We restore and sell mechanical music pieces, and our own watchmakers look after everything we sell. Customers ask for a new pocket snuffbox whose whole top is the lid, with a small mechanical bird that rises and sings; we want to build it ourselves.

1. Quantity: 20 a year.
2. Shut, it measures no more than 85 x 55 x 30 mm and weighs no more than 220 g.
3. Opening the lid starts it, with no other control. Each opening gives one performance: the bird comes up, turns, moves beak, wings and tail with its song, and goes away so that the lid can shut.
4. A song lasts at least 8 seconds. One winding gives at least three songs, the last no more than a fifth slower than the first.
5. The song has sliding notes and trills of at least five notes a second, over eight semitones or more, and never runs short of breath.
6. It is wound by hand. Nothing electric.
7. The lid stays shut in a pocket and opens with one finger, at no more than 6 N on its front edge.
8. Guests will touch it. Lowering the lid in mid-song, or a push of 1 N on the bird from any side, must do no lasting harm.
9. Our watchmakers must get the movement out with their usual tools, without harming the case. Screws and mainspring come from the clock trade.
10. It looks like silver work of about 1820, with decorated sides and top. It need not hold snuff.
11. Works cost: aim for 4,000 euros each, with no more than 2,000 euros of tooling made only for this product.
12. The maker is a precision workshop with printing, sheet cutting, milling, turning, gear cutting, spring winding and a bench for wood and leather. Suppliers offer casting, moulding, stamping, forging, plating and heat treatment.

The designer's answer:

### A bird too tall for its box

The bird decides the layout. To be seen across a table it should be about 17 mm long, with its crown 13 mm above the deck. The deck lies at 20 mm and the lid's ceiling at 24 mm, so the standing bird, with its crown at 33 mm, must lose 9 mm before the lid shuts.

A straight lift is the obvious way. Even at the full 30 mm of height allowed, it would still have to sink 6 mm, and its post would take room in the middle of the movement. I fold the bird backward instead, about an axis 3 mm under the deck. It then lies on its side, under 6 mm thick, in the 6.2 mm between the movement's top plate and the deck's upper face. The movement below keeps nearly all its room.

The cavity is 66.8 x 36.8 mm. Spring, train and cams take the left, bellows and whistle the right.

### One turn, one song

The performance needs four motions in step: pitch, air, turn and lift. Four cams ride on the spring barrel itself, and one turn is one song. A separate shifting cam stack would give a longer, more varied song, but it adds a shaft and a shifter that the cost aim doesn't allow.

At 35 degrees a second, the 347.5 degrees of a performance take 9.9 s. From the first note to the last, the song takes 290 of them, or 8.3 s; 266 would give only 7.6. The other 57.5 are for rising and folding. A trill note takes 6 degrees, so there are 5.8 a second.

The mainspring is a stock clock part, 3.8 x 0.18 x 600 mm, in a 19 mm drum. I rate it at 45 mN m fully wound and 30 after four songs. A fusee would even that out, but it needs a second drum and a chain. I leave the tempo to the governor.

### Keeping time with very little power

The train is 72:9, 48:8 and 48:8: 48 to 1 at the bellows crank, 288 to 1 at the fly, which runs at about 1,700 rpm. Involute teeth of module 0.3 can be cut with stock hobs. Brass wheels run with hardened steel pinions, which see the most tooth contacts.

The tired spring gives 30 mN m x 0.61 rad/s = 18 mW. An air fan of 5 mm radius would absorb about a hundredth of a milliwatt at this speed, so it cannot govern. Two spring-held shoes on the fly rub in a 10 mm drum instead. They lift off below about 1,400 rpm, so friction rises steeply above that. I estimate the fourth song at a tenth slower.

### Starting and stopping through the lid

The shut lid presses a knob down by 1 mm. The knob tilts an anchor between the paths of two pins on the lift cam. Stopping the barrel directly would put 45 / 7.8 = 5.8 N on a pallet 0.7 mm wide, and the lid would have to drag it free. So the anchor rides on a sprung detent. The pin swings the detent into the way of a finger on the fly, where 45 / 288 / 2.6 = 0.06 N holds the train.

One pin stops the song with the lid open. Shutting the lid releases it and catches the second pin, 12.5 degrees on. Opening releases that one: one song for each opening.

### Breath and voice

Sliding notes rule out a row of fixed pipes. One whistle of 3 mm bore has a piston that moves 9 mm, for an air column of 5.1 to 14.1 mm. With 4 to 5 mm added for the mouth, the pitch ratio is about 1.9, or eleven semitones.

The whistle takes about 2 cm³ a second at 6 mbar. A moving board between two chambers sweeps 0.49 cm³ each way, 4.7 times a second: 4.6 cm³/s. I count on 3 after losses in pleats and flaps. A sprung reservoir bridges the strokes and spills the surplus. The air runs through bores in the boards and an aluminium chest, so there are no hoses.

Pumping needs 0.10 N at the link, or 0.15 mN m at the 1.5 mm crank. The tired spring offers 30 / 48 = 0.6 mN m before friction.

The boards are maple and the skins 0.03 mm leather, with card slips that keep the long pleats from ballooning.

### Raising, turning and guarding the bird

A coil spring raises the bird and the cam presses it down. Folded, the spring pulls about 0.56 N at 1.6 mm, or 0.9 mN m, against 0.3 for the bird's weight. A rack in the folding carriage turns a ten-leaf pinion on the post, 45 degrees each way. Its return spring gives at least 0.13 mN m, and the light bird needs under 0.01. One rod in the hollow post works beak, wings and tail from the lever that opens the song valve, so they keep time with the notes.

A lid lowered in mid-song rests on the bird with about 0.4 N until the bird folds away under it. Until then, two toes on the carriage stand on the top plate and take the push. Starting to fold under that lid takes about 9 mN m at the barrel; the tired spring gives 30, of which the bellows use 7.

### A silver box without a silver bill

A sterling block for the body alone would weigh 75 x 45 x 16.2 mm x 10.4 g/cm³ = 570 g, most of it swarf. I mill body, foot and lid from nickel silver and plate them. Stamping would save metal, but its dies exceed the tooling allowance at 20 boxes a year. The same milling set-ups cut the wavy engine-turning.

Inside, plates, levers and cam blanks are laser-cut sheet with reamed holes, and the cams' tracks are then milled, so a change costs only a new file. Three of the four cam levers stay soft, so that they can be set by bending. The turn lever, which takes any twist of the bird, is bent to shape first, then hardened and tempered to yield at no less than 1,100 MPa. Round pieces are turned from free-cutting brass, or from steel where they wear. Nuts, dowel pins, mainspring, glass eyes and all screws are bought.

### The catch

A leaf spring inside the neck carries a pip that snaps into the lid. The leaf is 8.5 mm long, 1.8 wide and 0.4 thick: 9.6 N/mm. Passing the pip bends it 0.42 mm, or 4.0 N. With a 45 degree flank and friction of 0.15, opening takes about 4.5 N at the front edge.

### Assembly and service

The case is soldered and plated first, then hinged on one long pin. The barrel is closed with a keyed cap, so the cams above and below it stay in phase. Train, levers and bellows stand on the base plate, the top plate closes them in, and detent, crank and carriage follow. The movement drops into the case and takes two screws, then come knob, catch and deck with four screws through the neck, and last the bird, which screws onto its post.

Service runs backward. Shellac on the bird's thread and the shoulder screws needs a little warmth. The carriage turns on two plain pivots pressed into their cocks; pivot screws would have to be made here, and screws are to come from the clock trade. Hand levers go under the pivots' heads and draw them.

### Check against the brief

- Quantity: met; no piece needs a die or mould.
- Size: met, 75 x 45.5 x 26.9 mm over thumbpiece and border, against 85 x 55 x 30.
- Mass: estimated at 175 to 200 g; to be weighed.
- One performance for each opening: met by the two stop pins.
- Song length: not shown yet; 290 degrees of song at 35 a second take 8.3 s from the first note to the last. That length in the first and fastest song, four songs, and the last a tenth slower, are to be tested. Above 36 degrees a second the song falls short of 8 s, and the fly needs weaker shoe springs.
- Trills: 5.8 a second, about 5.2 in the fourth song; to be tested with the tempo. Range and breath: to be tested.
- Hand-wound, nothing electric: met.
- Lid force: 4.5 N calculated, reaching the 6 allowed at a friction of 0.28; friction to be tested. In a pocket the lid stays shut: the knob's spring lifts the front edge with 0.5 N, and even without friction the catch holds 3.3.
- Push on the bird: met by calculation forward and in a twist. Forward, 1 N at 16 mm puts 8.9 N on the toes and 220 MPa in the hardened pivots, whose steel yields at 340 even when soft. Twisting the bird by its tail, 8.8 mm from the post, loads the turn lever most: the rack pushes 6 mm above it, so 1 N bends and twists it to about 950 MPa. Soft, it would yield at 340 and start to bend at about 0.4 N; hardened and tempered, it holds to 1,100. So the bird is set to face ahead when its foot is glued in, not by bending the lever. A twist of 1 N, other directions, and folding under a lowered lid, are to be tested.
- Service: met; with the bird unscrewed, four neck screws free the deck and two more the movement, no case joint is undone, and all screws are bought. The chest cover and whistle are cemented, so a fault at the song valve means softening a joint.
- Looks: met; all four sides carry engine-turning, and the top has reeding and a border of rosettes. The lid's back, behind the hinge, stays plain.
- Cost: not costed. Before release, hours, material and bought parts must be added up against 4,000 euros, and jigs and fixtures against the 2,000 for tooling. Plated nickel silver, laser-cut levers, stock hobs and a single pair of song cams serve it. The price of that last choice is one fixed song.

design.py (build123d, millimetres) builds the pieces and their assembly, and ends with product, the parts list, where each made piece names the folder of its shop programs. Its other words: bodies: what moves as one, the first standing still; joins: how the copies of a body hold; joints: a tree, each at 0 in the pose drawn; stops: copies that meet at the end of a range; loops: pins that close a linkage; couples: gears, screws, belts and cables; followers: pushed along until they touch; springs: their two ends; order: each copy with the way it comes from, and how far; show: about six seconds of the product at work; beside: lies by the product; slings: cloth or cord fast to two bodies; bends: pressed aside as the other moves; limbs: a latch, tab or flap that bends as part of its piece; yearly: how many are made in a year; spec: the ratings, loads, sizes and flows of such a product; drives: what moves each axis; tools: tool points with their payload. Part 1 of 4:

FILE: design.py
"""Singing bird snuffbox with a full-size lid.

Opening the lid frees a going barrel for one turn. Its four cams raise the bird, turn it, set the whistle's pitch and
open the song valve; the valve's lever also works beak, wings and tail. The train drives the bellows and a
centrifugal fly, which sets the tempo.
"""

import functools
import math

from build123d import *


RUN = 0.04  # play of a pivot, taken off the shaft
SHAKE = 0.05  # end play
SEAM = 0.05  # room for solder or cement
TIGHT = 0.02  # interference of a wheel or lever on its arbor
DRIVE = 0.01  # the same for ground pins
RUN_OUT = 0.8  # from the end of a thread to its shoulder
RIVET_D, RIVET_HEAD = 1, (1.4, 0.2)  # the end of a riveted stud

NECK_X, NECK_Y = 34, 19  # half sizes; the mouldings are given as (distance outside the neck, height)
NECK_WALL, NECK_R, NECK_EDGE, CAVITY_R = 0.6, 0.55, 0.2, 2
WALL_Z, SHOULDER_Z, DECK_Z, PANEL_Z, TOP_Z = 3.8, 15.3, 20, 24, 24.6
CORNER = 0.4  # the mouldings turn their corners about a point this far outside the neck's
WAIST, WAIST_Z, WAIST_R, BAND_Z = 0.9, 14.5, 10.7, (7.5, 21.2)  # the concave band
BASE_MOULDING = ((3.5, 7), (2.7, 5), (1, WALL_Z))
LID_MOULDING = ((3.25, 21.8), (3, 23.2), (2.4, TOP_Z))
BODY_HOLLOWS = ((1.3, 6, 9), (0.3, 9, 12))  # (distance outside the neck, from, to)
LID_HOLLOW, HOLLOW_R = (1.3, 20.9, 23.3), 5
LID_PLAY, LID_CORNER_R, LID_DEEP_R = 0.08, 0.6, 1.1
NOTCH_Y, NOTCH_W, NOTCH_DEEP, NOTCH_IN = 0.5, 7, 1, 1.8
REED_PITCH, REED_MARGIN, CARTOUCHE = 1.2, 2, (16, 10)  # the lid's top
FOOT_X, FOOT_Y, FOOT_R, FOOT_Z, FOOT_EDGE = 33, 19.2, 2, 1.3, 1
FOOT_SPIGOT, FOOT_WALL, LIP_Z = 0.4, 0.6, 4.9
QUIRK_Z, QUIRK_W, QUIRK_DEEP = 2.4, 0.4, 0.15  # the line that runs round the foot
PLINTH_X, PLINTH_Y = 29.5, 16.6  # the foot's lower step

# Engine-turning: (height, phase) of each cut; phase 0 is a straight border line
WAVE, WAVE_HEIGHT, CUT_DEEP, CUT_ANGLE = 2, 0.44, 0.16, 60
BODY_CUTS = ((14.9, 0), (14.3, 1), (13.9, 1), (13.5, 1), (12.75, -1), (12, 1), (11.25, -1), (10.8, -1), (10.35, -1), (9.55, 1), (8.7, -1), (7.95, 0))
LID_CUTS = ((15.7, 0), (16.3, 1), (16.7, 1), (17.45, -1), (18.2, 1), (18.95, -1), (19.4, -1), (19.9, -1), (20.7, 0))
CUTS_END, RIB_END, RIB_R, RIB_DEEP = 2.85, 2.05, 0.55, 0.15  # from the band's corner: where the cuts end, and the flute beside the corner rib

# Hinge
HINGE_Y, HINGE_Z, LID_OPEN = 21.2, 20.4, 109
SLANT_Y = 17.8  # from here the joint rises to the hinge
KNUCKLE_D, KNUCKLE_PITCH, KNUCKLES, END_KNUCKLE, KNUCKLE_BORE = 2.44, 4, 15, 5.4, 1
HINGE_PIN_D, HINGE_PIN_POINT, HINGE_PIN_HEAD = KNUCKLE_BORE - RUN, (0.7, 0.8), 1.5  # only its short head is tight, in the knuckle where it goes in
BED_D = 2.5
LID_BEVEL, LEDGE_R, LEDGE_Z = 48, 1.9, 17.6  # the open stop behind the hinge
HINGE_HALF = KNUCKLES * KNUCKLE_PITCH / 2

# Lid catch: a pip on a leaf spring stands through the neck's right side and snaps into a nick in the lid; 4.5 N at the thumbpiece opens it
CATCH_Y, CATCH_T, CATCH_W, CATCH_BOSS = -15, 0.4, 1.8, 2.3
PIP_D, PIP_SPIGOT, PIP_PROUD, PIP_HOLE, PIP_DRAW = 1.6, 1.1, 0.5, 1.8, 0.15  # shut, the nick's edge holds the pip's 45 degree flank in by the draw, which pulls the lid down
NICK_W, NICK_DEEP, NICK_R = 1.5, 0.45, 3

# Thumbpiece: a garland of five flowers, (x, radius of a petal), between leaves
THUMB_HALF, THUMB_Z, THUMB_BELOW, THUMB_ABOVE, THUMB_END = 20, 22, 3.2, 1.6, 0.7
THUMB_SEAT, THUMB_T = 2.3, 1
FLOWERS = ((0, 0.8), (6.5, 0.7), (-6.5, 0.7), (12.2, 0.55), (-12.2, 0.55))
LEAVES = ((3.2, 0.9, 0.7), (3.4, -1.9, 0.7), (3.3, -0.5, 0.6), (9.4, 0.5, 0.6), (9.5, -1.3, 0.65), (14.8, -0.3, 0.75), (16.3, -0.2, 0.65), (17.6, -0.1, 0.6), (18.8, 0, 0.55))

# Border of the lid's top: six strips, each a row of rosettes between pairs of leaves
STRIP_W, STRIP_T, STRIP_R, STRIP_OUT = 3, 0.9, 0.6, 0.5
ROSETTES, ROSETTE_PITCH, ROSETTE_R, SPRIG_AT, SPRIG_R = 6, 6, 1.35, (2.1, 0.5), 0.85

# Deck
DECK_T, GRAVER_DEEP = 0.6, 0.16
DECK_X, DECK_Y = NECK_X - NECK_WALL - SEAM, NECK_Y - NECK_WALL - SEAM
OPENING = ((-12.2, -0.3), (-9, -0.6), (-6.4, -2), (-4.5, -2.7), (-4.5, -10.7), (-1.5, -10.7), (-1.5, -2.9), (1.2, -2.4), (2.9, 0), (3.9, 2.2), (6.2, 2.8), (6.2, 4.6), (4.6, 7.4), (3.3, 8.5), (1.7, 8.5), (-0.8, 6.4), (-3.2, 5.3), (-9, 5.3), (-12.2, 4.7))
BORDER, BORDER_LINES_X = (1, 1.7), (29.3, 30.2)
MILLING, MILLING_PITCH = (0.15, 0.75), 0.6  # the row of fine cuts along the edge: from and to this far inside it
SCROLL_COLUMNS, SCROLL_ROWS, SCROLL_TURNS = 7, 4, (2.7, 2.15, 1.6, 1.05, 0.55)
KNOB_AT, KNOB_D, KNOB_HOLE, KNOB_BALL, KNOB_HIGH = (-25, 7), 3.7, 4.3, 2.4, 5  # the knob runs in its guide alone, clear of the deck's hole
KEYHOLE_D = 3.3
NECK_SCREW_Z, NECK_SCREW_D, NECK_SCREW_L, NECK_SCREW_HEAD = 18, 1, 2.5, 1.9  # DIN 963 M1
NECK_SCREWS = (((7.4, -NECK_Y), -90), ((-NECK_X, 2), 180), ((NECK_X, -5), 0), ((NECK_X, 10), 0))  # (place, facing); the two at the right clamp the catch spring too
LUG_W, LUG_T, LUG_H = 3, 2, 2.8

PLATE_X, PLATE_Y, PLATE_T, PLATE_R = 32.3, 18.1, 0.8, 1.6
BASE_Z, UNDER_Z = 1.9, 13  # undersides of base plate and top plate
FLOOR_Z, OVER_Z = BASE_Z + PLATE_T, UNDER_Z + PLATE_T
TOP_PLATE_END, TOP_PLATE_NOTCH, TOP_WINDOW = 11.8, (4, 13.3), (-5.2, -1.5, 3, 12)
PILLARS = ((-30.3, 16), (-30.6, 2.4), (-10.5, -16.2), (1.5, 16))
PILLAR_D, PILLAR_SPIGOT, NUT_D, NUT_PITCH, NUT_H, NUT_AF, RELIEF = 2.6, 1.8, 1.6, 0.35, 1, 3.2, (1.15, 0.5)
SCREW_D, SCREW_PITCH, SCREW_L, SCREW_HEAD, SCREW_HIGH, SCREW_CLEAR, SCREW_SLOT = 1.2, 0.25, 2, 1.8, 0.7, 1.3, 0.3
SHOULDER_D, SHOULDER_L, SHOULDER_THREAD, SHOULDER_HEAD = 1.5, 0.7, 1.2, 2.1
MOVEMENT_SCREWS, DRIVER_D = ((24, -15.7), (-3.4, 15)), 4
PIVOT_D, PIVOT_L, DOWEL_D, STUD_L, STUD_HEAD = 0.8, 0.7, 0.8, 3.8, (1.3, 0.35)
STEADY_PIN_L, CRANK_PIN_L, CROSS_PIN_L = 2, 8, 3
COCK_W, WIDE_COCK_W, COCK_T, STOUT_COCK_T, COCK_SHOULDER = 2.6, 3.4, 1.5, 2, 0.5
BUSH_D, BUSH_FLANGE = 2.4, (2.8, 0.4)  # tapped bushes give the top plate's screws one diameter of thread

# Barrel, wound clockwise from above
BARREL_AT, BARREL_Z, BARREL_H, BARREL_FLOOR = (-19, 7), 5.6, 4.9, 0.5
DRUM_R, DRUM_IN_R, CAP_R, CAP_TIGHT, RIM_H = 10.1, 9.5, 9.7, 0.04, 1.2
CAP_KEY_W, CAP_KEY_R, PRY_NOTCH = 1, 8.7, (2, 0.9)  # a key in the cap enters a notch in the drum, and times the song cams to the bird's
JOURNAL_D, CORE_D, ARBOR_PIVOT_D, SQUARE, SQUARE_TOP = 3, 5, 2.3, 1.6, 19.2
CAM_SHOULDER_D, CAM_SEATS, STEADY_R = 9.2, (8, 6), 5.5
MAINSPRING_T, MAINSPRING_W, MAINSPRING_TURNS = 0.18, 3.8, 16  # 45 N mm fully wound, 30 after four songs
SPRING_EYE_D, SPRING_TAIL, HOOK_ROOM = 2, 2.6, 0.6
HOOK_NECK, HOOK_HEAD, HOOK_SHANK_L = (1.3, 0.25), (1.8, 0.5), 2.5  # each eye goes over a stud's head and draws in under it
RATCHET_TEETH, RATCHET_R, RATCHET_ROOT, RATCHET_LEAN, CROSS_PIN_D = 12, 2.9, 2.4, 1, 0.5  # the load draws the click in
CLICK_AT, CLICK_SWING, CLICK_SPRING_AT, CLICK_SPRING_T, CLICK_PRELOAD = (-15.7, 11.2), 6.5, (-15, -4.8), 0.8, 0.3

MODULE, SHIFT, BACKLASH = 0.3, 0.4, 0.05
BARREL_TEETH, WHEEL_TEETH, SECOND_LEAVES, CRANK_LEAVES, FLY_LEAVES = 72, 48, 9, 8, 8
LEAF_TIP = 1.2  # modules from a pinion's pitch circle to its tips
WHEEL_T, WHEEL_BORE, WHEEL_RIM_R, WHEEL_HUB_R, SPOKE_W, SPOKES = 0.5, 1.4, 5.8, 1.7, 0.9, 4
SECOND_WHEEL_Z, CRANK_WHEEL_Z = 3, 5.8
CRANK_AT, CRANK_THROW, CRANK_D, CRANK_Z = (-19, -10.6), 1.5, 5.4, 13.95
LONG_PIVOT_D, END_SEAT_D = 1.2, 0.9  # the upper pivots of crank and fly stand through the top plate, and end in a shouldered seat
CRANK_T, LINK_Z, LINK_Y = 1.2, 15.2, -16.3

# Fly: two springs hold its trailing shoes off the drum up to 1,400 rpm; it runs at about 1,700, and the fourth song is a tenth slower than the first
FLY_ARBOR_D, FLY_R, FLY_T, FLY_HUB_R, FLY_Z = 1.6, 4.3, 0.8, 2.25, 6.9
SHOE_PIN_R, SHOE_W, SHOE_T, SHOE_ARC, SHOE_PAD, SHOE_PAD_R, SHOE_GAP = 3.4, 2.2, 3, -130, -25, 0.8, 0.12
SHOE_BORE, SHOE_PIN_HEAD = 1.2, (1.7, 0.35)
SHOE_STUD, SHOE_NECK, SHOE_CAP, SHOE_SPRING = -95, (0.6, 1.1), (1, 1.35), (0.9, 0.06, 0.85)  # heights count from the shoe's top; the spring: across, wire, height
BRAKE_R, BRAKE_WALL, BRAKE_Z, BRAKE_SPIGOT = 5, 0.4, 7.7, 2.4

# Cams and levers. A lever's arbor and nose are given by their bearing from the barrel; the turn lever is hardened, the other three are left soft, and set by bending
SHEET, TURN_T = 0.6, 0.5  # the turn lever is thinner, so that each lever runs 0.3 clear of its neighbours
PITCH_Z, AIR_Z, TURN_Z, LIFT_Z = 3.8, 4.7, 10.8, 11.6
LEVER_RING, LEVER_ARBOR_D, LEVER_SHOULDER_D, LEVER_BOSS, LEVER_HALF, NOSE_R = 12.6, 1.5, 2.4, 1.35, 0.6, 0.3
ARBOR_BEARING = {"pitch": -60, "air": 5, "turn": 42, "lift": -40}
NOSES = {"pitch": (9.8, -83), "air": (10.2, -24), "turn": (8.3, 0), "lift": (9.9, -14)}
PITCH_ARM, PITCH_AIM, PITCH_SWING, AIR_SWING = 25, -20, 11, 5
SPRING_ARM, HOOK_HOLE, PULL_SPRING_D, PULL_SPRING_WIRE, PULL_SPRING_L = 4.6, 0.5, 1.3, 0.15, 7.8
# The performance, in degrees of the barrel: the bird rises, sings and turns, faces ahead, lies down
RISE, SONG_END, STOP_STEP = (-44, -28), 300, 12.5
FOLD, FOLD_SHARE = (265.5, 281, 297), 0.3  # up to the middle angle it goes only this share of the way, so that it can lift a fallen lid
HELD_NOTES = ((-20, -6), (52, 64), (123, 135), (176, 181), (234, 261.5))
TRILLS = ((3, 7), (68, 8), (139, 5), (185, 7))
NOTE_RISE, NOTE_FALL, TRILL_RISE, TRILL_SWING = 6, 2.5, 3.5, 3
# The pitch, (from, to, share of the swing): it slides up in all the held notes but the last, where it falls, and steps down in the trills, so the two song cams never climb together
TUNE = ((-28, -20, -0.6), (-1, 15, 0), (19, 30, -0.4), (34, 52, -0.8), (68, 82, 0.2), (85, 98, -0.1), (101, 123, -0.3), (139, 152, 0.7), (155, 176, 0.5), (185, 197, 1), (201, 211, 0.6), (215, 234, 0.2), (261.5, 316, -1))
TURN_POSE, TURN_SWING = -15, 45
DANCE = ((-6, 8, TURN_POSE), (28, 44, -TURN_SWING), (80, 98, TURN_SWING), (130, 142, -30), (164, 178, 25), (206, 224, -TURN_SWING), (250, 342, 0))  # (from, to, the bird's heading)

# Start and stop: the lid shifts an anchor between the paths of two pins on the lift cam. The anchor rides on a detent, which the pin
# swings, with 0.7 N, into the way of a finger on the fly. So the train is held at its light end, by 0.06 N
STOP_PIVOT, STOP_Y, STOP_TIP, STOP_TIP_R = (-27.3, 16.5), 5.3, (3.2, 2.1), 0.4
PALLET_X, PALLET_W, PALLET_Z, PALLET_THROW = -26.45, 0.7, 12.45, 1.12
STOP_PIN_D, STOP_PIN_L = 0.6, 1.25  # the pallet clears each pin by 0.45 as it takes the other
KNOB_FLANGE, KNOB_STEM_D, KNOB_STEM_Z, KNOB_TRAVEL = (5.4, 0.4), 1.2, 14.2, 1.2  # the lid takes 1 of the travel, against 1.4 N
GUIDE_D, GUIDE_SPIGOT = 2.2, 1.8
STOP_SPRING_X, STOP_SPRING_D, STOP_SPRING_WIRE, STOP_SPRING_TOP, SEAT_PIN = -23.3, 2, 0.2, 18, (1.2, 2)  # the detent turns on the spring's seat pin
DETENT_CATCH, DETENT_SWING, KEEPER_AT, KEEPER_PLAY = 3.2, 5.5, (-21, -4.4), 0.1  # it meets the finger at the first angle, and its slot ends at the second
DETENT_HOOK, DETENT_LUG_R, DETENT_SPRING_L, DETENT_TOE = (-27.3, 1.6), 0.7, 6.5, 0.8
FINGER_R, FINGER_BOSS, FINGER_LOCK, FINGER_Z, FINGER_SEAT_L = 2.6, 1, 0.55, 13.9, 0.8

# Bellows: two pump chambers about a moving board give about 3 cm3 a second, and a sprung reservoir holds it at 5.5 to 6.5 mbar
CHEST_X, CHEST_Y, CHEST_TOP, CHEST_POCKET, COVER_T = (4.7, 28.2), (13.9, 17.7), 14.9, 1.7, 0.4
BOARD_Z, BOARD_H, BOARD_END, BOARD_T, PUMP_T, GROOVE = 3.4, 11.2, -14.1, 1.5, 3, 0.6
PUMP_X, CHAMBER, BOARD_SWING, HINGE_GAP = 18.8, 2.3, 3.7, 0.3  # the crank leaves 0.4 over the folded pleat
LEATHER_T, SKIN_LAP, PLEAT, PLEAT_ROOT, HINGE_LEG = 0.1, 0.7, 3, 0.7, (2.5, 1.3)
BELLOWS_T = 0.03  # zephyr skin, quite limp
CARD_T, CARD_MARGIN, CARD_ENDS = 0.1, 0.3, (0.8, 3.6)  # slips of card keep the pleats from blowing out, and leave the folds and corners free
CHEEK_STUD_Y, CHEEK_STUD_D, CHEEK_SPIGOT, CHEEK_PIN = -12.5, 1.4, 1, (0.7, 2.5)  # each cheek's front end stands on a stud in the base plate
PORT_D, PORT_Z, FLAP_W, FLAP_L = 1.4, 9, 2.6, 4.7
SPILL_Y, SPILL_D, SPILL_GAP, SPILL_SCREW_L = 4, 1.7, 0.5, 4  # the full reservoir carries a flap against a screw's tip, which lets the surplus go
INLETS_Y, INLET_Z, LINK_PIN_Y, LINK_PIN_D = (-5, -9), 10.5, -12.8, 1
CHEST_SCREWS, CHEST_TAP = ((PUMP_X, 14.95), (26.8, 14.95)), 1.7
LEAF_T, LEAF_W, LEAF_ROOT, LEAF_FOOT, LEAF_BEND, LEAF_FREE = 0.1, 3, (31.1, -14.6), 2.9, 12, 13
LEAF_SCREW_Y = LEAF_ROOT[1] - LEAF_FOOT + COCK_W / 2

# Whistle: an air column of 5 to 14 in a bore of 3 sounds from 9 down to 4.5 kHz, an octave; the windway takes 2 cm3 a second
WHISTLE_X, WHISTLE_D, WHISTLE_BORE, WHISTLE_L, WHISTLE_SOCKET = 10.4, 3.65, 3, 21.2, 1.6
WHISTLE_Z, WHISTLE_Y = 5.3, CHEST_Y[0] + WHISTLE_SOCKET
PLUG_AT, PLUG_L, WINDWAY, MOUTH_L, LIP_L = 0.5, 2.1, 0.15, 0.4, 1.1
PISTON_L, PISTON_HEAD, COLLAR_AT, PISTON_SPRING = 15, (4.8, 0.6), 6.7, (4.6, 0.28)
SPRING_SPIGOT = (3.9, 0.6)  # on piston and collar: they hold the spring 0.2 clear of the tube all round
VALVE_X, VALVE_D, VALVE_HEAD, VALVE_Y, VALVE_LIFT, PADDLE_W, PADDLE_T = 7.1, 0.8, (1.8, 0.6), 9, 1, 2.6, 0.5
VALVE_SPRING_D, LIGHT_WIRE = 1.4, 0.12

# Carriage: it folds the bird backward, and a rack in it turns the post
POST_X, FOLD_Y, FOLD_Z, PERCH_Z, POST_D = -3, -9.4, 17, 23, 2.4
POST_JOURNAL, POST_BORE, FOOT_THREAD, FOOT_PITCH, FOOT_SCREW_L = 1.5, 0.65, 1.6, 0.35, 2.5
CARRIAGE_HALF, CARRIAGE_R, CARRIAGE_TOP, CARRIAGE_UNDER, CHEEK_IN, CARRIAGE_BACK = 3.3, 2.25, 1.9, 1.7, 2.1, 1.35
TOE_W = 0.9  # upright, two toes stand on the top plate and take a push from lid or finger; the lift lever is set so that they land first
PINION_LEAVES, PINION_H = 10, 1.3
RACK_D, RACK_FROM, RACK_TO, RACK_GAPS, RACK_HEAD, RACK_PIP, RACK_SPRING_D = 1.5, -7.6, 4.45, 6, (2, 0.4), (0.6, 0.15), 1.95
LIFT_THROW, LIFT_PIN_X, LIFT_SPRING_X, SPRING_GROOVE = 1.6, 4.2, 6.2, (0.55, 0.5)
LIFT_COLLAR, LIFT_PIN_TOP = (1.6, 0.5), 16.1
COCK_SPAN, PIVOT_SEAT, PIVOT_GRIP, PIVOT_SHANK, PIVOT_NECK, PIVOT_HEAD = 11.25, 1.6, 1.2, 1.15, 0.4, 0.8
BELL_PIVOT, BELL_TAIL, PAD_Z, ROD_Z = (-5.6, 11.3), 0.35, 14.05, 14.2
FLAG_R, FLAG_Y, FLAG_TOP, FLAG_CLEAR = 0.9, (-0.7, 2.7), 0.6, 1
SHUTTER_AT, SHUTTER_T, SHUTTER_W, SHUTTER_FOOT, SHUTTER_L, SHUTTER_RISE = (9.6, 5.8), 0.03, 4.2, 1.3, 11.3, 25
CLAMP_T = 0.8

BIRD_RIBS = (  # (point on the back, point on the belly, half width)
    ((-5.3, 5.45), (-5.3, 3.85), 1.15), ((-4.1, 5.85), (-4, 3.35), 1.45), ((-2.2, 6.3), (-2, 2.4), 1.9), ((-0.3, 6.7), (0.5, 1.7), 2.2),
    ((1, 7.2), (3, 2), 2.35), ((1.8, 7.9), (4.7, 3.3), 2.2), ((2.5, 8.8), (5.5, 5.1), 1.9), ((3.7, 9.7), (6.1, 6.5), 1.8),
    ((5.2, 10), (6.5, 7), 1.55), ((6.3, 9.4), (6.75, 7.3), 1.1), ((6.85, 8.7), (6.9, 7.5), 0.6))
BIRD_ROOM = ((-6.2, 4.15), (-4.7, 4.15), (-4.2, 3.85), (-2.6, 3.25), (-1, 2.7), (1.2, 2.7), (3, 3.1), (4.1, 5.6), (4.9, 6.2), (5.8, 5.8), (8, 5.8), (8, 7.5), (6.1, 7.5),
             (5.7, 7.95), (4.9, 8.35), (3.1, 8.35), (2.6, 6.3), (2, 5.9), (-0.9, 5.9), (-2.1, 5.6), (-4.2, 5.2), (-6.2, 5.2))
ROOM_HALF, WING_SEAT = 0.55, 1.55
WING_FEATHERS = (  # each: (x, lower edge, upper edge, thickness) from the shoulder back
    ((2.2, 4.7, 5.5, 0.35), (1.6, 3.8, 6.3, 0.85), (0.3, 3.3, 6.7, 1.05), (-1.5, 3.2, 6.4, 1), (-3, 3.9, 5.9, 0.7), (-4.4, 4.7, 5.2, 0.3)),
    ((1.9, 5, 5.7, 0.4), (1.1, 4.5, 6.3, 1.1), (0, 4.6, 6.4, 1.3), (-1.2, 5.1, 6, 0.8)),
    ((-1, 3.6, 4.8, 0.5), (-2.6, 3.3, 4.9, 0.75), (-4.2, 3.2, 4.6, 0.6), (-5.4, 3.1, 3.6, 0.3)))
WING_PIVOT, WING_PIN, WING_PIN_D, WING_PIN_L, WING_HOLE_DEEP, WING_SWING = (1, 4.9), (-1.6, 4.5), 0.6, 4, 0.45, 12
TAIL_PIVOT, TAIL_END, TAIL_SWING, FAN_Z, FAN_T, FAN_FROM, FAN_HALF = (-4, 4.55), -8.8, 5, 4.27, 0.6, -5.5, 1.6
QUILL_R, QUILL_SPREAD = 0.45, 0.6
BEAK_PIVOT, BEAK_ARM, BEAK_SWING, BEAK_T, BEAK_BALL = (5.3, 7.25), 0.95, 34, 1, 0.25
BILL_ROOT, BILL_AIM, BILL_D, BILL_SHANK, BILL_L = (6.7, 8), -27, 1.15, 0.5, 1.8
EYE_AT, EYE_D, EYE_BORE, EYE_FROM, EYE_H = (4.4, 8.5), 1.2, 0.65, 1.2, 0.6
FINE_PIN_D, FINE_PIN_L, FINE_HOLE, FINE_BOSS = 0.4, 2, 0.45, 0.55
LIFTER_T, LIFTER_Z, ROD_LIFT, BIRD_SPRING = 0.4, (2.7, 3.4), 0.55, (1, 0.08, 5.9)  # the spring: across, wire, its roof
ANKLE_D, ANKLE_CONE = 1.5, 0.9
KEY_D, KEY_L, BOW_R, BOW_T, KEY_AT = 3.1, 9, 4, 1.5, (2, 30)


def polar(centre, radius, angle):
    return centre[0] + radius * math.cos(math.radians(angle)), centre[1] + radius * math.sin(math.radians(angle))


def bearing(a, b):
    return math.degrees(math.atan2(b[1] - a[1], b[0] - a[0]))


def swung(point, centre, angle):
    return polar(centre, math.dist(centre, point), bearing(centre, point) + angle)


def seen_from(origin, point):
    return point[0] - origin[0], point[1] - origin[1]


def meeting(a, reach_a, b, reach_b):
    """The point at these distances from a and b, on the right of the way from a to b."""
    span = math.dist(a, b)
    return polar(a, reach_a, bearing(a, b) - math.degrees(math.acos((reach_a**2 + span**2 - reach_b**2) / (2 * reach_a * span))))


def centres(wheel, pinion):
    return MODULE * (wheel + pinion) / 2


def meshed(wheel_at, teeth, pinion_at, leaves):
    """How far a pinion is turned to mesh with a wheel that has a tooth on +x."""
    line = bearing(wheel_at, pinion_at)
    return line + 180 - (180 - teeth * line) / leaves


def band(z):
    """How far the concave band stands outside the neck."""
    return WAIST + WAIST_R - math.sqrt(WAIST_R**2 - (z - WAIST_Z) ** 2)


SECOND_AT = meeting(BARREL_AT, centres(BARREL_TEETH, SECOND_LEAVES), CRANK_AT, centres(WHEEL_TEETH, CRANK_LEAVES))
FLY_AT = polar(CRANK_AT, centres(WHEEL_TEETH, FLY_LEAVES), 193)
LEVER_AT = {name: polar(BARREL_AT, LEVER_RING, angle) for name, angle in ARBOR_BEARING.items()}
NOSE_AT = {name: polar(BARREL_AT, *nose) for name, nose in NOSES.items()}
PITCH_TIP = polar(LEVER_AT["pitch"], PITCH_ARM, PITCH_AIM)
PISTON_Y = PITCH_TIP[1] + LEVER_HALF
PISTON_STROKE = [polar(LEVER_AT["pitch"], PITCH_ARM, PITCH_AIM + way * PITCH_SWING)[1] - PITCH_TIP[1] for way in (-1, 1)]
AIR_MIDDLE = AIR_Z + SHEET / 2
AIR_HOOK = polar(LEVER_AT["air"], SPRING_ARM, 0)
AIR_PULL = polar(AIR_HOOK, LEVER_HALF + 0.1, -90)
AIR_STUD = polar(AIR_PULL, PULL_SPRING_L + DOWEL_D / 2, -90)
LIFT_CRANK = (FOLD_Y + LIFT_THROW, FOLD_Z - LIFT_THROW)
LIFT_PIN = (LIFT_PIN_X, LIFT_CRANK[0] + DOWEL_D)
LIFT_STUD = (LIFT_SPRING_X, LIFT_CRANK[0] + PULL_SPRING_L + DOWEL_D)
LIFT_SWING = math.degrees(math.asin((LIFT_PIN[1] - 2 * LIFT_THROW - LEVER_AT["lift"][1]) / math.dist(LEVER_AT["lift"], LIFT_PIN))) - bearing(LEVER_AT["lift"], LIFT_PIN)
PINION_R = MODULE * PINION_LEAVES / 2
RACK_Y = PINION_R + (SHIFT - 1) * MODULE + RACK_D / 2
FLAG_X = POST_X + RACK_FROM
CRANK_PIN = polar(CRANK_AT, CRANK_THROW, -90)
LINK_PIN = (PUMP_X, LINK_PIN_Y)
CHEEKS_X = [PUMP_X + way * (PUMP_T / 2 + CHAMBER + BOARD_T / 2) for way in (-1, 1)]
CHAMBERS_X = [PUMP_X + way * (PUMP_T + CHAMBER) / 2 for way in (-1, 1)]
CHEEK_STUDS = [(x, CHEEK_STUD_Y) for x in CHEEKS_X]
BOARD_Y = CHEST_Y[0] - HINGE_GAP
BOARD_L = BOARD_Y - BOARD_END
RESERVOIR_AT = (CHEEKS_X[1] + BOARD_T / 2 + CHAMBER, BOARD_Y)
ROOMS_X = [*CHAMBERS_X, RESERVOIR_AT[0] - CHAMBER / 2]
SEAT_Y = CHEST_Y[1] - CHEST_POCKET
BEAK_TAIL = polar(BEAK_PIVOT, BEAK_ARM, 180 + BEAK_SWING / 2)
SPILL_HEAD_X = RESERVOIR_AT[0] + SPILL_GAP + SPILL_SCREW_L
STOP_SWING = bearing((0, 0), STOP_TIP) - math.degrees(math.asin((STOP_TIP[1] - KNOB_TRAVEL) / math.hypot(*STOP_TIP)))
STOP_COCK = (STOP_PIVOT[0], STOP_Y - SHEET / 2 - SHAKE - COCK_T / 2)
BELL_COCK = (BELL_PIVOT[0], FOLD_Y - SHEET / 2 - SHAKE - COCK_T / 2)
CARRIAGE_COCKS = [(POST_X + way * COCK_SPAN, FOLD_Y) for way in (-1, 1)]
SPRING_LUGS = [(LEAF_ROOT[0] - STOUT_COCK_T / 2, LEAF_SCREW_Y), (SPILL_HEAD_X - STOUT_COCK_T / 2, SPILL_Y)]
BUSHES = (CLICK_AT, CLICK_SPRING_AT, SHUTTER_AT, KEEPER_AT)
CATCH_SCREWS_Y = [y for (_, y), facing in NECK_SCREWS if facing == 0]
CATCH_ROOT_Y = CATCH_SCREWS_Y[0] - LUG_W / 2
GUIDE_TOP = DECK_Z - DECK_T - KNOB_FLANGE[1] - KNOB_TRAVEL
DETENT_AT, DETENT_Z = (STOP_SPRING_X, STOP_Y), OVER_Z + SHAKE
DETENT_TOP = DETENT_Z + SHEET
DETENT_PULL = polar(DETENT_HOOK, DETENT_LUG_R, -90)
DETENT_STUD = polar(DETENT_PULL, DETENT_SPRING_L + DOWEL_D / 2, -90)
FINGER_AIM = bearing(FLY_AT, DETENT_AT) - math.degrees(math.acos(FINGER_R / math.dist(FLY_AT, DETENT_AT)))  # it pushes straight at the detent's pivot
STOP_TOUCH = [swung((PALLET_X - throw, STOP_Y - (SHEET + STOP_PIN_D) / 2), DETENT_AT, -DETENT_CATCH) for throw in (0, PALLET_THROW)]
STOP_PINS = [swung(touch, BARREL_AT, SONG_END + k * STOP_STEP) for k, touch in enumerate(STOP_TOUCH)]
SONG_START = SONG_END + STOP_STEP - 360
LEAF_L = (LEAF_ROOT[0] - RESERVOIR_AT[0] - BOARD_T) / math.sin(math.radians(LEAF_BEND))


def rack_travel(heading):
    return -PINION_R * math.radians(heading)


def turn_lever_angle(heading):
    return math.degrees(math.atan(rack_travel(heading) / (LEVER_AT["turn"][1] - FOLD_Y - RACK_Y)))


# ---------------------------------------------------------------- sketches that several pieces use


def arm(*discs):
    """A lever's outline: discs (x, y, radius), each joined to the next by their tangents."""
    with BuildSketch() as outline:
        for x, y, radius in discs:
            with Locations((x, y)):
                Circle(radius)
        for a, b in zip(discs, discs[1:]):
            aim, spread = bearing(a, b), math.degrees(math.acos((a[2] - b[2]) / math.dist(a[:2], b[:2])))
            Polygon(polar(a, a[2], aim - spread), polar(b, b[2], aim - spread), polar(b, b[2], aim + spread), polar(a, a[2], aim + spread), align=None)
    return outline.sketch


def shape(*corners):
    """A polygon, whichever way round its corners are listed."""
    area = sum(a[0] * b[1] - b[0] * a[1] for a, b in zip(corners, corners[1:] + corners[:1]))
    with BuildSketch() as outline:
        Polygon(*(corners if area > 0 else corners[::-1]), align=None)
    return outline.sketch


def window(x0, y0, x1, y1, radius=0):
    with BuildSketch() as outline:
        with Locations(((x0 + x1) / 2, (y0 + y1) / 2)):
            RectangleRounded(x1 - x0, y1 - y0, radius) if radius else Rectangle(x1 - x0, y1 - y0)
    return outline.sketch


def frame(half_x, half_y, radius, z):
    return Plane.XY.offset(z) * window(-half_x, -half_y, half_x, half_y, radius)


def discs(diameter, *places):
    with BuildSketch() as outline:
        with Locations(*places):
            Circle(diameter / 2)
    return outline.sketch


def stepped(start, *steps, bore=0, lead=0.1):
    """Half the section of a turned piece: from z = start, (diameter, up to z) for each step, both ends chamfered."""
    corners, z = [], start
    for diameter, end in steps:
        corners += [(diameter / 2, z), (diameter / 2, end)]
        z = end
    (r0, z0), (r1, z1) = corners[0], corners[-1]
    if lead:
        corners = [(r0 - lead, z0), (r0, z0 + lead), *corners[1:-1], (r1, z1 - lead), (r1 - lead, z1)]
    return Plane.XZ * shape((bore / 2, z0), *corners, (bore / 2, z1))


def rivet_end(grip, formed):
    """The first steps of a stud that is riveted through this thickness below z = 0; before that, the head's metal stands out as shank."""
    (across, high), shank = RIVET_HEAD, RIVET_D - RUN
    return (-grip - high, (across, -grip), (shank, 0)) if formed else (-grip - round(high * (across / shank) ** 2, 1), (shank, 0))


def gear(teeth, shift, tip):
    """An involute gear with a tooth on +x; tip is the radius over the teeth."""
    pitch = MODULE * teeth / 2
    base, root = pitch * math.cos(math.radians(20)), pitch + MODULE * (shift - 1.25)
    involute = lambda angle: math.tan(angle) - angle
    half = lambda r: math.degrees((MODULE * (math.pi / 2 + 2 * shift * math.tan(math.radians(20))) - BACKLASH) / (2 * pitch) + involute(math.radians(20)) - involute(math.acos(min(base / r, 1))))
    low = max(base, root)
    flank = (low, low + 0.4 * (tip - low), tip)
    edges = []
    for k in range(teeth):
        at = lambda r, side, tooth=k: polar((0, 0), r, 360 * tooth / teeth + side * half(r))
        edges += [Edge.make_three_point_arc(*(at(r, side) for r in flank)) for side in (-1, 1)]
        edges += [Edge.make_line(at(tip, -1), at(tip, 1)), Edge.make_line(at(root, 1), at(root, -1, k + 1))]
        if root < base:
            edges += [Edge.make_line(at(root, side), at(base, side)) for side in (-1, 1)]
    with BuildSketch() as outline:
        make_face(edges)
    return outline.sketch


def wheel_tip(teeth):
    return MODULE * (teeth / 2 + 1 - SHIFT)


def pinion_tip(leaves):
    return MODULE * (leaves / 2 + LEAF_TIP)


def strip(thickness, radius, *corners):
    """The section of a bent strip: its middle line runs through the corners, with this inner radius in the bends."""
    with BuildSketch() as section:
        with BuildLine():
            middle = FilletPolyline(*corners, radius=radius + thickness / 2)
            sides = [middle.wire().offset_2d(thickness / 2, side=side, closed=False) for side in (Side.LEFT, Side.RIGHT)]
        ends = [sorted((side @ 0, side @ 1), key=lambda p: (p - Vector(corners[0])).length) for side in sides]
        make_face([*sides[0].edges(), *sides[1].edges(), *(Edge.make_line(a, b) for a, b in zip(*ends))])
    return section.sketch


# ---------------------------------------------------------------- case

SIDES = ((0, NECK_Y, NECK_X), (90, NECK_X, NECK_Y), (180, NECK_Y, NECK_X), (270, NECK_X, NECK_Y))  # (turn from the front, distance out, half length)


@functools.cache
def case_form():
    """The shut box without its foot: one moulding run round all four sides."""
    out = lambda point: (point[0] - CORNER, point[1])
    low, waist, high = ((band(z), z) for z in (BAND_Z[0], WAIST_Z, BAND_Z[1]))
    with BuildSketch(Plane.XZ) as moulding:
        with BuildLine():
            Polyline(out(BASE_MOULDING[2]), (0, WALL_Z), (0, TOP_Z), out(LID_MOULDING[2]))
            for arc in (LID_MOULDING, (low, waist, high), BASE_MOULDING):
                ThreePointArc(*map(out, arc))
            Line(out(high), out(LID_MOULDING[0]))
            Line(out(low), out(BASE_MOULDING[0]))
        make_face()
    section = moulding.sketch.face()
    with BuildPart() as form:
        extrude(frame(NECK_X + CORNER, NECK_Y + CORNER, 0, WALL_Z), TOP_Z - WALL_Z)
        for turn, half, distance in SIDES:
            corner = Rot(0, 0, turn) * Pos(distance + CORNER, half + CORNER)
            add([corner * Solid.extrude(section, (0, -2 * (half + CORNER), 0)), corner * Solid.revolve(section, 90, Axis.Z)])
    return form.part


def wave_line(z, phase, distance, half):
    """The graver's tip along one engine-turned cut, on a side that faces -y."""
    end = half + band(z) - CUTS_END
    strokes = int(2 * end / WAVE)
    tips = [(k * WAVE / 2, z + phase * WAVE_HEIGHT / 2 * (-1) ** k) for k in range(-strokes, strokes + 1)] if phase else [(-end, z), (end, z)]
    return [Vector(x, CUT_DEEP - distance - band(height), height) for x, height in tips]


def flute_line(way, distance, half):
    """The axis of a flute, which runs beside the corner's mitre, on a side that faces -y."""
    flare = WAIST_Z - BAND_Z[0]
    outs = [(band(z) + RIB_R - RIB_DEEP, z) for z in (WAIST_Z - flare, WAIST_Z, WAIST_Z + flare)]
    return Edge.make_three_point_arc(*((way * (half + band(z) - RIB_END), -distance - out, z) for out, z in outs))


def engine_turning(cuts, sides):
    """The vee grooves of the band, and the flutes that set off the corner ribs."""
    grooves = []
    for turn, distance, half in sides:
        for z, phase in cuts:
            spread = math.tan(math.radians(CUT_ANGLE / 2)) * math.hypot(1, 2 * phase * WAVE_HEIGHT / WAVE)
            slope = (band(z + 0.01) - band(z)) / 0.01
            flanks = [Vector(0, -1, way * spread) * ((CUT_DEEP + 0.05) / (1 - way * spread * slope)) for way in (-1, 1)]
            vees = [(tip, tip + flanks[0], tip + flanks[1]) for tip in wave_line(z, phase, distance, half)]
            facets = [vees[0], vees[-1], *((a[k], b[k], b[k - 1], a[k - 1]) for a, b in zip(vees, vees[1:]) for k in range(3))]
            grooves.append(Rot(0, 0, turn) * Solid(Shell([Face(Wire.make_polygon(facet)) for facet in facets])))
        for way in (-1, 1):
            axis = flute_line(way, distance, half)
            ring = Solid.make_torus(axis.radius, RIB_R, Plane(axis.arc_center, x_dir=axis.arc_center - axis @ 0.5, z_dir=axis.normal()))
            grooves.append(Rot(0, 0, turn) * ring)
    return grooves


def behind_hinge(radius, angle):
    return polar((HINGE_Y, HINGE_Z), radius, angle)


def parting(bevel, z):
    """In side view, all that lies between the joint and height z; behind the hinge the joint is bevelled."""
    far = behind_hinge(8, bevel)
    return Plane.YZ * shape((-30, SHOULDER_Z), (SLANT_Y, SHOULDER_Z), (HINGE_Y, HINGE_Z), far, (30, far[1]), (30, z), (-30, z))


def hinge_bed():
    return Plane.YZ * discs(BED_D, (HINGE_Y, HINGE_Z))


def notch():
    half = NOTCH_W / 2
    return Plane.YZ.offset(NECK_X + 1) * window(NOTCH_Y - half, DECK_Z - NOTCH_DEEP, NOTCH_Y + half, DECK_Z + 3, NOTCH_DEEP)


def neck_screw_plane(place, facing):
    return Plane((*place, NECK_SCREW_Z), x_dir=(0, 0, 1), z_dir=(*polar((0, 0), 1, facing), 0))


@functools.cache
def body_blank():
    """Wall and neck in one, before they are engine-turned and drilled."""
    with BuildPart() as neck:
        extrude(frame(NECK_X, NECK_Y, NECK_R, WAIST_Z), DECK_Z - WAIST_Z)
        chamfer(neck.edges().group_by(Axis.Z)[-1], NECK_EDGE)
    with BuildPart() as body:
        add(case_form())
        extrude(parting(LID_BEVEL - LID_OPEN, 0), 50, both=True, mode=Mode.INTERSECT)
        add(neck.part)
        back = shape((SLANT_Y, WAIST_Z), (NECK_Y + WAIST - 0.2, WAIST_Z), (NECK_Y + band(LEDGE_Z) - 0.2, LEDGE_Z), (HINGE_Y - 0.5, DECK_Z), (SLANT_Y, DECK_Z))
        extrude(Plane.YZ * back, NECK_X, both=True)
        tip = behind_hinge(LEDGE_R, LID_BEVEL - LID_OPEN)
        ledge = shape(behind_hinge(1, LID_BEVEL - LID_OPEN), tip, (tip[0] - 0.3, tip[1] - 0.5), (NECK_Y + WAIST, LEDGE_Z), (NECK_Y + WAIST, DECK_Z - 0.5))
        extrude(Plane.YZ * ledge, HINGE_HALF, both=True)
        extrude(hinge_bed(), 50, both=True, mode=Mode.SUBTRACT)
        extrude(frame(NECK_X - NECK_WALL, NECK_Y - NECK_WALL, CAVITY_R, LIP_Z), DECK_Z, mode=Mode.SUBTRACT)
        extrude(frame(FOOT_X - FOOT_WALL, NECK_Y - NECK_WALL, CAVITY_R, 0), DECK_Z, mode=Mode.SUBTRACT)
        extrude(frame(FOOT_X + SEAM, FOOT_Y + SEAM, FOOT_R + SEAM, 0), WALL_Z + FOOT_SPIGOT, mode=Mode.SUBTRACT)
        for reach, z0, z1 in BODY_HOLLOWS:
            extrude(frame(NECK_X + reach, NECK_Y + reach, HOLLOW_R + 0.5, z0), z1 - z0, mode=Mode.SUBTRACT)
        extrude(notch(), -3, mode=Mode.SUBTRACT)
    return body.part


def make_body():
    with BuildPart() as body:
        add(body_blank())
        with Locations(*(neck_screw_plane(*screw) for screw in NECK_SCREWS)):
            CounterSinkHole(NECK_SCREW_D / 2 + 0.05, NECK_SCREW_HEAD / 2 + 0.025, 1, 90)
        with Locations(neck_screw_plane((NECK_X, CATCH_Y), 0)):
            Hole(PIP_HOLE / 2, 1)
        add(engine_turning(BODY_CUTS, SIDES), clean=False, mode=Mode.SUBTRACT)
    return body.part


def make_foot():
    with BuildPart() as foot:
        extrude(frame(FOOT_X, FOOT_Y, FOOT_R, FOOT_Z), WALL_Z + FOOT_SPIGOT - FOOT_Z)
        fillet(foot.edges().group_by(Axis.Z)[0], FOOT_EDGE)
        with BuildSketch(Plane.XY.offset(QUIRK_Z)):
            Rectangle(3 * FOOT_X, 3 * FOOT_Y)
            RectangleRounded(2 * (FOOT_X - QUIRK_DEEP), 2 * (FOOT_Y - QUIRK_DEEP), FOOT_R - QUIRK_DEEP, mode=Mode.SUBTRACT)
        extrude(amount=QUIRK_W, mode=Mode.SUBTRACT)
        extrude(frame(PLINTH_X, PLINTH_Y, FOOT_R, 0), FOOT_Z)
        extrude(frame(FOOT_X - FOOT_WALL, NECK_Y - NECK_WALL, PLATE_R, BASE_Z), LIP_Z, mode=Mode.SUBTRACT)
        with BuildSketch(Plane.XY.offset(FOOT_WALL)):
            RectangleRounded(2 * (PLINTH_X - FOOT_WALL), 2 * (PLINTH_Y - FOOT_WALL), PLATE_R)
            for x, y in MOVEMENT_SCREWS:
                add(arm((x, y, 1.8), (x, math.copysign(NECK_Y, y), 1.8)), mode=Mode.SUBTRACT)
        extrude(amount=BASE_Z, mode=Mode.SUBTRACT)
        extrude(discs(SCREW_D, *MOVEMENT_SCREWS), BASE_Z, mode=Mode.SUBTRACT)
    return foot.part


def thumb_outline(play=0):
    """The thumbpiece from the front: a lens with round ends."""
    end, round_end = THUMB_HALF, THUMB_END + play
    with BuildSketch() as outline:
        with BuildLine():
            ThreePointArc((-end, round_end), (0, THUMB_ABOVE + play), (end, round_end))
            ThreePointArc((-end, -round_end), (0, -THUMB_BELOW - play), (end, -round_end))
            for way in (-1, 1):
                ThreePointArc((way * end, round_end), (way * (end + round_end), 0), (way * end, -round_end))
        make_face()
    return outline.sketch


THUMB_PLANE = Plane((0, -NECK_Y - THUMB_SEAT, THUMB_Z), x_dir=(1, 0, 0), z_dir=(0, -1, 0))
NICK_AT = (NECK_X + LID_PLAY + NICK_DEEP - NICK_R, CATCH_Y)
NICK_Z = NECK_SCREW_Z - PIP_D / 2 + LID_PLAY + PIP_DRAW


@functools.cache
def lid_blank():
    """The lid, shut, before it is engine-turned."""
    inside_x, inside_y = NECK_X + LID_PLAY, NECK_Y + LID_PLAY
    with BuildPart() as lid:
        add(case_form())
        extrude(parting(LID_BEVEL, 30), 50, both=True, mode=Mode.INTERSECT)
        extrude(Plane.XY.offset(DECK_Z + LID_PLAY) * window(-inside_x, -inside_y, inside_x, 30, LID_CORNER_R), -DECK_Z, mode=Mode.SUBTRACT)
        extrude(frame(inside_x, inside_y, LID_DEEP_R, DECK_Z), PANEL_Z - DECK_Z, mode=Mode.SUBTRACT)
        extrude(Plane.XY.offset(NICK_Z) * discs(2 * NICK_R, NICK_AT), NICK_W, mode=Mode.SUBTRACT)
        reach, z0, z1 = LID_HOLLOW
        extrude(Plane.XY.offset(z0) * window(-NECK_X - reach, -NECK_Y - reach, NECK_X + reach, NECK_Y + 0.4, HOLLOW_R + 0.5), z1 - z0, mode=Mode.SUBTRACT)
        extrude(hinge_bed(), 50, both=True, mode=Mode.SUBTRACT)
        extrude(THUMB_PLANE * thumb_outline(SEAM), 3, mode=Mode.SUBTRACT)
    return lid.part


def reeds():
    """The straight cuts on the lid's top, (from x, to x, y), which leave a plain cartouche."""
    end, count, lines = NECK_X - REED_MARGIN, int((NECK_Y - REED_MARGIN) / REED_PITCH), []
    for y in (k * REED_PITCH for k in range(-count, count + 1)):
        lines += [(-end, -CARTOUCHE[0] / 2, y), (CARTOUCHE[0] / 2, end, y)] if abs(y) < CARTOUCHE[1] / 2 else [(-end, end, y)]
    return lines


def straight_cut(a, b, z):
    """A graver's vee cut from a to b in a level face."""
    across = Vector(*polar((0, 0), 2 * GRAVER_DEEP, bearing(a, b) + 90), 0)
    tip, up = Vector(*a, z - GRAVER_DEEP), Vector(0, 0, 2 * GRAVER_DEEP)
    return Solid.extrude(Face(Wire.make_polygon([tip, tip + up + across, tip + up - across])), Vector(*seen_from(a, b), 0))


def make_lid():
    with BuildPart() as lid:
        add(lid_blank())
        add([straight_cut((x0, y), (x1, y), TOP_Z) for x0, x1, y in reeds()], mode=Mode.SUBTRACT)
        add(engine_turning(LID_CUTS, (SIDES[0], SIDES[1], SIDES[3])), clean=False, mode=Mode.SUBTRACT)
    return lid.part


def strip_outline():
    with BuildSketch() as outline:
        RectangleRounded(ROSETTES * ROSETTE_PITCH - SEAM, STRIP_W, STRIP_R)
    return outline.sketch


def make_border_strip():
    with BuildPart() as border:
        with Locations((0, 0, STRIP_T)), GridLocations(ROSETTE_PITCH, 0, ROSETTES, 1):
            Sphere(ROSETTE_R, rotation=(0, 90, 0))
            with PolarLocations(0, 2), Locations(SPRIG_AT):
                Sphere(SPRIG_R, rotation=(90, 0, 0))
        split(bisect_by=Plane.XY)
        extrude(strip_outline(), STRIP_T)
    return border.part


def make_thumbpiece():
    with BuildPart() as thumbpiece:
        extrude(thumb_outline(), THUMB_T)
        for x, petal in FLOWERS:
            middle = (THUMB_ABOVE - THUMB_BELOW) / 2 * (1 - (x / THUMB_HALF) ** 2)
            with Locations((x, middle, THUMB_T - 0.1)):
                Sphere(petal, rotation=(90, 0, 0))
                with PolarLocations(1.65 * petal, 5, 90):
                    Sphere(0.9 * petal, rotation=(0, 90, 0))
        for x, y, radius in LEAVES:
            with Locations((x, y, THUMB_T - 0.2), (-x, y, THUMB_T - 0.2)):
                Sphere(radius, rotation=(90, 0, 0))
    return thumbpiece.part


def make_knuckle():
    with BuildPart() as knuckle:
        half = (KNUCKLE_PITCH - SHAKE) / 2
        revolve(stepped(-half, (KNUCKLE_D, half), bore=KNUCKLE_BORE), Axis.Z)
    return knuckle.part


def make_end_knuckle():
    with BuildPart() as knuckle:
        revolve(stepped(SHAKE / 2, (KNUCKLE_D, END_KNUCKLE), bore=KNUCKLE_BORE, lead=0), Axis.Z)
        fillet(knuckle.edges().filter_by(GeomType.CIRCLE).group_by(Axis.Z)[-1].sort_by(SortBy.RADIUS)[-1], 0.6)
    return knuckle.part


def hinge_pin_profile():
    """(radius, z) from the point to the head."""
    half, shank, head, (point, taper) = HINGE_HALF + END_KNUCKLE, HINGE_PIN_D / 2, (KNUCKLE_BORE + DRIVE) / 2, HINGE_PIN_POINT
    return [(point / 2, -half), (shank, taper - half), (shank, half - HINGE_PIN_HEAD - taper), (head, half - HINGE_PIN_HEAD), (head, half)]


def make_hinge_pin():
    profile = hinge_pin_profile()
    with BuildPart() as pin:
        revolve(Plane.XZ * shape((0, profile[0][1]), *profile, (0, profile[-1][1])), Axis.Z)
    return pin.part


CATCH_PLANE = Plane((NECK_X - NECK_WALL - CATCH_T, 0, NECK_SCREW_Z), x_dir=(0, 1, 0), z_dir=(1, 0, 0))

def catch_outline():
    screws = [(y, 0) for y in CATCH_SCREWS_Y]
    with BuildSketch() as outline:
        add([window(CATCH_Y, -CATCH_W / 2, CATCH_SCREWS_Y[-1], CATCH_W / 2), discs(CATCH_BOSS, (CATCH_Y, 0), *screws)])
        add([discs(PIP_SPIGOT, (CATCH_Y, 0)), discs(NECK_SCREW_D + 0.1, *screws)], mode=Mode.SUBTRACT)
    return outline.sketch


def make_catch_spring():
    """It lies flat inside the neck while the lid is open."""
    with BuildPart() as leaf:
        extrude(CATCH_PLANE * catch_outline(), CATCH_T)
    return leaf.part


def make_catch_pip():
    with BuildPart() as pip:
        revolve(stepped(-2 * CATCH_T, (PIP_SPIGOT - SEAM, 0), (PIP_D, NECK_WALL + PIP_PROUD), lead=0), Axis.Z)
        chamfer(pip.edges().filter_by(GeomType.CIRCLE).sort_by(Axis.Z)[-1], PIP_PROUD)
    return pip.part


def opening():
    with BuildSketch() as outline:
        add(shape(*OPENING))
        fillet(outline.vertices(), 0.5)
    return outline.sketch


def border_lines():
    """The deck's framing cuts, (from, to); at the right they leave a plain strip."""
    lines = []
    for inset, right in zip(BORDER[::-1], BORDER_LINES_X):
        x, y, gap = DECK_X - inset, DECK_Y - inset, 0.4
        lines += [((gap - x, way * y), (right - gap, way * y)) for way in (-1, 1)] + [((end, -y), (end, y)) for end in (-x, right)]
    return lines


def milled_edge():
    """The fine cuts along the deck's front, back and left edges, (from, to)."""
    row = lambda start, end: [k * MILLING_PITCH for k in range(math.ceil(start / MILLING_PITCH), math.floor(end / MILLING_PITCH) + 1)]
    cuts = [[(x, way * (DECK_Y - inset)) for inset in MILLING] for way in (-1, 1) for x in row(CAVITY_R - DECK_X, BORDER_LINES_X[1])]
    return cuts + [[(inset - DECK_X, y) for inset in MILLING] for y in row(CAVITY_R - DECK_Y, DECK_Y - CAVITY_R)]


@functools.cache
def scrollwork():
    """The graver's strokes, (centre, radius, from, sweep): rows of scrolls, left and right in turn, with leaves between."""
    x0, x1, y1 = BORDER[1] + 0.5 - DECK_X, BORDER_LINES_X[0] - 0.5, DECK_Y - BORDER[1] - 0.5
    eyes = [((x0 + (x1 - x0) * (i + 0.5) / SCROLL_COLUMNS, y1 * ((2 * j + 1) / SCROLL_ROWS - 1)), (-1) ** (i + j), 35 + 180 * j) for i in range(SCROLL_COLUMNS) for j in range(SCROLL_ROWS)]
    wanted = []
    for eye, hand, start in eyes:
        centre = eye
        for k, radius in enumerate(SCROLL_TURNS):
            angle = start + 180 * k
            centre = polar(centre, SCROLL_TURNS[k - 1] - radius, angle) if k else eye
            gap = math.degrees(0.2 / radius)
            wanted += [(centre, radius, angle + hand * gap, hand * (180 - 2 * gap))]
    for ring, radius, sweep, count in ((3.2, 1.5, 95, 10), (4.1, 1, 110, 14), (3.3, 0.6, 130, 20), (5, 0.6, 200, 8)):
        for eye, hand, start in eyes:
            for angle in (start + 10 + 360 * k / count for k in range(count)):
                wanted.append((polar(eye, ring + radius, angle), radius, angle + 180, -hand * sweep))
    hole = opening().face()
    taken = [tuple(hole.outer_wire() @ (k / 300))[:2] for k in range(300)]
    cells, strokes = {}, []
    cell = lambda point: (math.floor(point[0]), math.floor(point[1]))
    for point in taken:
        cells.setdefault(cell(point), []).append(point)
    for centre, radius, start, sweep in wanted:
        count = math.ceil(abs(math.radians(sweep)) * radius / 0.2)
        points = [polar(centre, radius, start + sweep * k / count) for k in range(count + 1)]
        near = lambda p: (q for i in (-1, 0, 1) for j in (-1, 0, 1) for q in cells.get((cell(p)[0] + i, cell(p)[1] + j), ()))
        free = lambda p: x0 < p[0] < x1 and abs(p[1]) < y1 and math.dist(p, KNOB_AT) > KNOB_HOLE / 2 + 0.45 and math.dist(p, BARREL_AT) > KEYHOLE_D / 2 + 0.5
        if all(free(p) and all(math.dist(p, q) > 0.39 for q in near(p)) for p in points) and not hole.is_inside(points[0]):
            strokes.append((centre, radius, start, sweep))
            for point in points:
                cells.setdefault(cell(point), []).append(point)
    return strokes


def deck_outline():
    with BuildSketch() as outline:
        RectangleRounded(2 * DECK_X, 2 * DECK_Y, CAVITY_R)
        add(window(NECK_X - NOTCH_IN, NOTCH_Y - NOTCH_W / 2, NECK_X + 3, NOTCH_Y + NOTCH_W / 2, 1), mode=Mode.SUBTRACT)
        add([opening(), discs(KNOB_HOLE, KNOB_AT), discs(KEYHOLE_D, BARREL_AT)], mode=Mode.SUBTRACT)
    return outline.sketch


def make_deck():
    cuts = [straight_cut(a, b, DECK_T) for a, b in border_lines() + milled_edge()]
    for centre, radius, start, sweep in scrollwork():
        wide = GRAVER_DEEP + 0.02
        vee = Face(Wire.make_polygon([(radius, 0, -GRAVER_DEEP), (radius + wide, 0, 0.02), (radius - wide, 0, 0.02)]))
        cuts.append(Pos(*centre, DECK_T) * Rot(0, 0, min(start, start + sweep)) * Solid.revolve(vee, abs(sweep), Axis.Z))
    with BuildPart() as deck:
        extrude(deck_outline(), DECK_T)
        add(cuts, clean=False, mode=Mode.SUBTRACT)
    return deck.part


def make_deck_lug():
    with BuildPart() as lug:
        top = DECK_Z - DECK_T - NECK_SCREW_Z
        extrude(window(top - LUG_H, -LUG_W / 2, top, LUG_W / 2), LUG_T)
        extrude(discs(NECK_SCREW_D, (0, 0)), LUG_T, mode=Mode.SUBTRACT)
    return lug.part


def make_knob():
    ball, skirt, neck, flange = KNOB_BALL / 2, KNOB_D / 2, 0.8, KNOB_FLANGE[0] / 2
    under, middle = -DECK_T - KNOB_FLANGE[1], KNOB_HIGH - ball
    chin, collar = middle - math.sqrt(ball**2 - neck**2), KNOB_TRAVEL - DECK_T + 0.1  # the collar stays in the deck's hole
    with BuildPart() as knob:
        with BuildSketch(Plane.XZ):
            with BuildLine():
                stem, tip = (KNOB_STEM_D - RUN) / 2, KNOB_STEM_Z - DECK_Z
                Polyline((0, KNOB_HIGH), (0, tip), (stem - 0.1, tip), (stem, tip + 0.1), (stem, under), (flange, under), (flange, -DECK_T), (skirt, -DECK_T), (skirt, collar))
                ThreePointArc((skirt, collar), (1.15, 1.3), (neck, 2.3))
                Line((neck, 2.3), (neck, chin))
                ThreePointArc((neck, chin), (ball, middle), (0, KNOB_HIGH))
            make_face()
        revolve(axis=Axis.Z)
    return knob.part


def make_knob_guide():
    with BuildPart() as guide:
        revolve(stepped(SHAKE - PLATE_T, (GUIDE_SPIGOT, 0), (GUIDE_D, GUIDE_TOP - OVER_Z), bore=KNOB_STEM_D, lead=0.05), Axis.Z)
    return guide.part


# ---------------------------------------------------------------- movement frame


def pivots():
    return [SECOND_AT, *LEVER_AT.values()]


def mortise(place, along_x=True, thickness=COCK_T, width=COCK_W):
    x, y = ((width + SEAM) / 2 - COCK_SHOULDER, (thickness + SEAM) / 2)[:: 1 if along_x else -1]
    return window(place[0] - x, place[1] - y, place[0] + x, place[1] + y)


def make_base_plate():
    with BuildPart() as plate:
        with BuildSketch():
            RectangleRounded(2 * PLATE_X, 2 * PLATE_Y, PLATE_R)
            add([discs(PIVOT_D, CRANK_AT, FLY_AT, *pivots()), discs(DOWEL_D + SEAM, AIR_STUD), discs(CHEEK_SPIGOT + SEAM, *CHEEK_STUDS), discs(ARBOR_PIVOT_D, BARREL_AT)], mode=Mode.SUBTRACT)
            add([discs(PILLAR_SPIGOT + SEAM, *PILLARS), discs(SCREW_CLEAR, *MOVEMENT_SCREWS, *CHEST_SCREWS), *(mortise(lug, False, STOUT_COCK_T) for lug in SPRING_LUGS)], mode=Mode.SUBTRACT)
        extrude(amount=PLATE_T)
    return plate.part
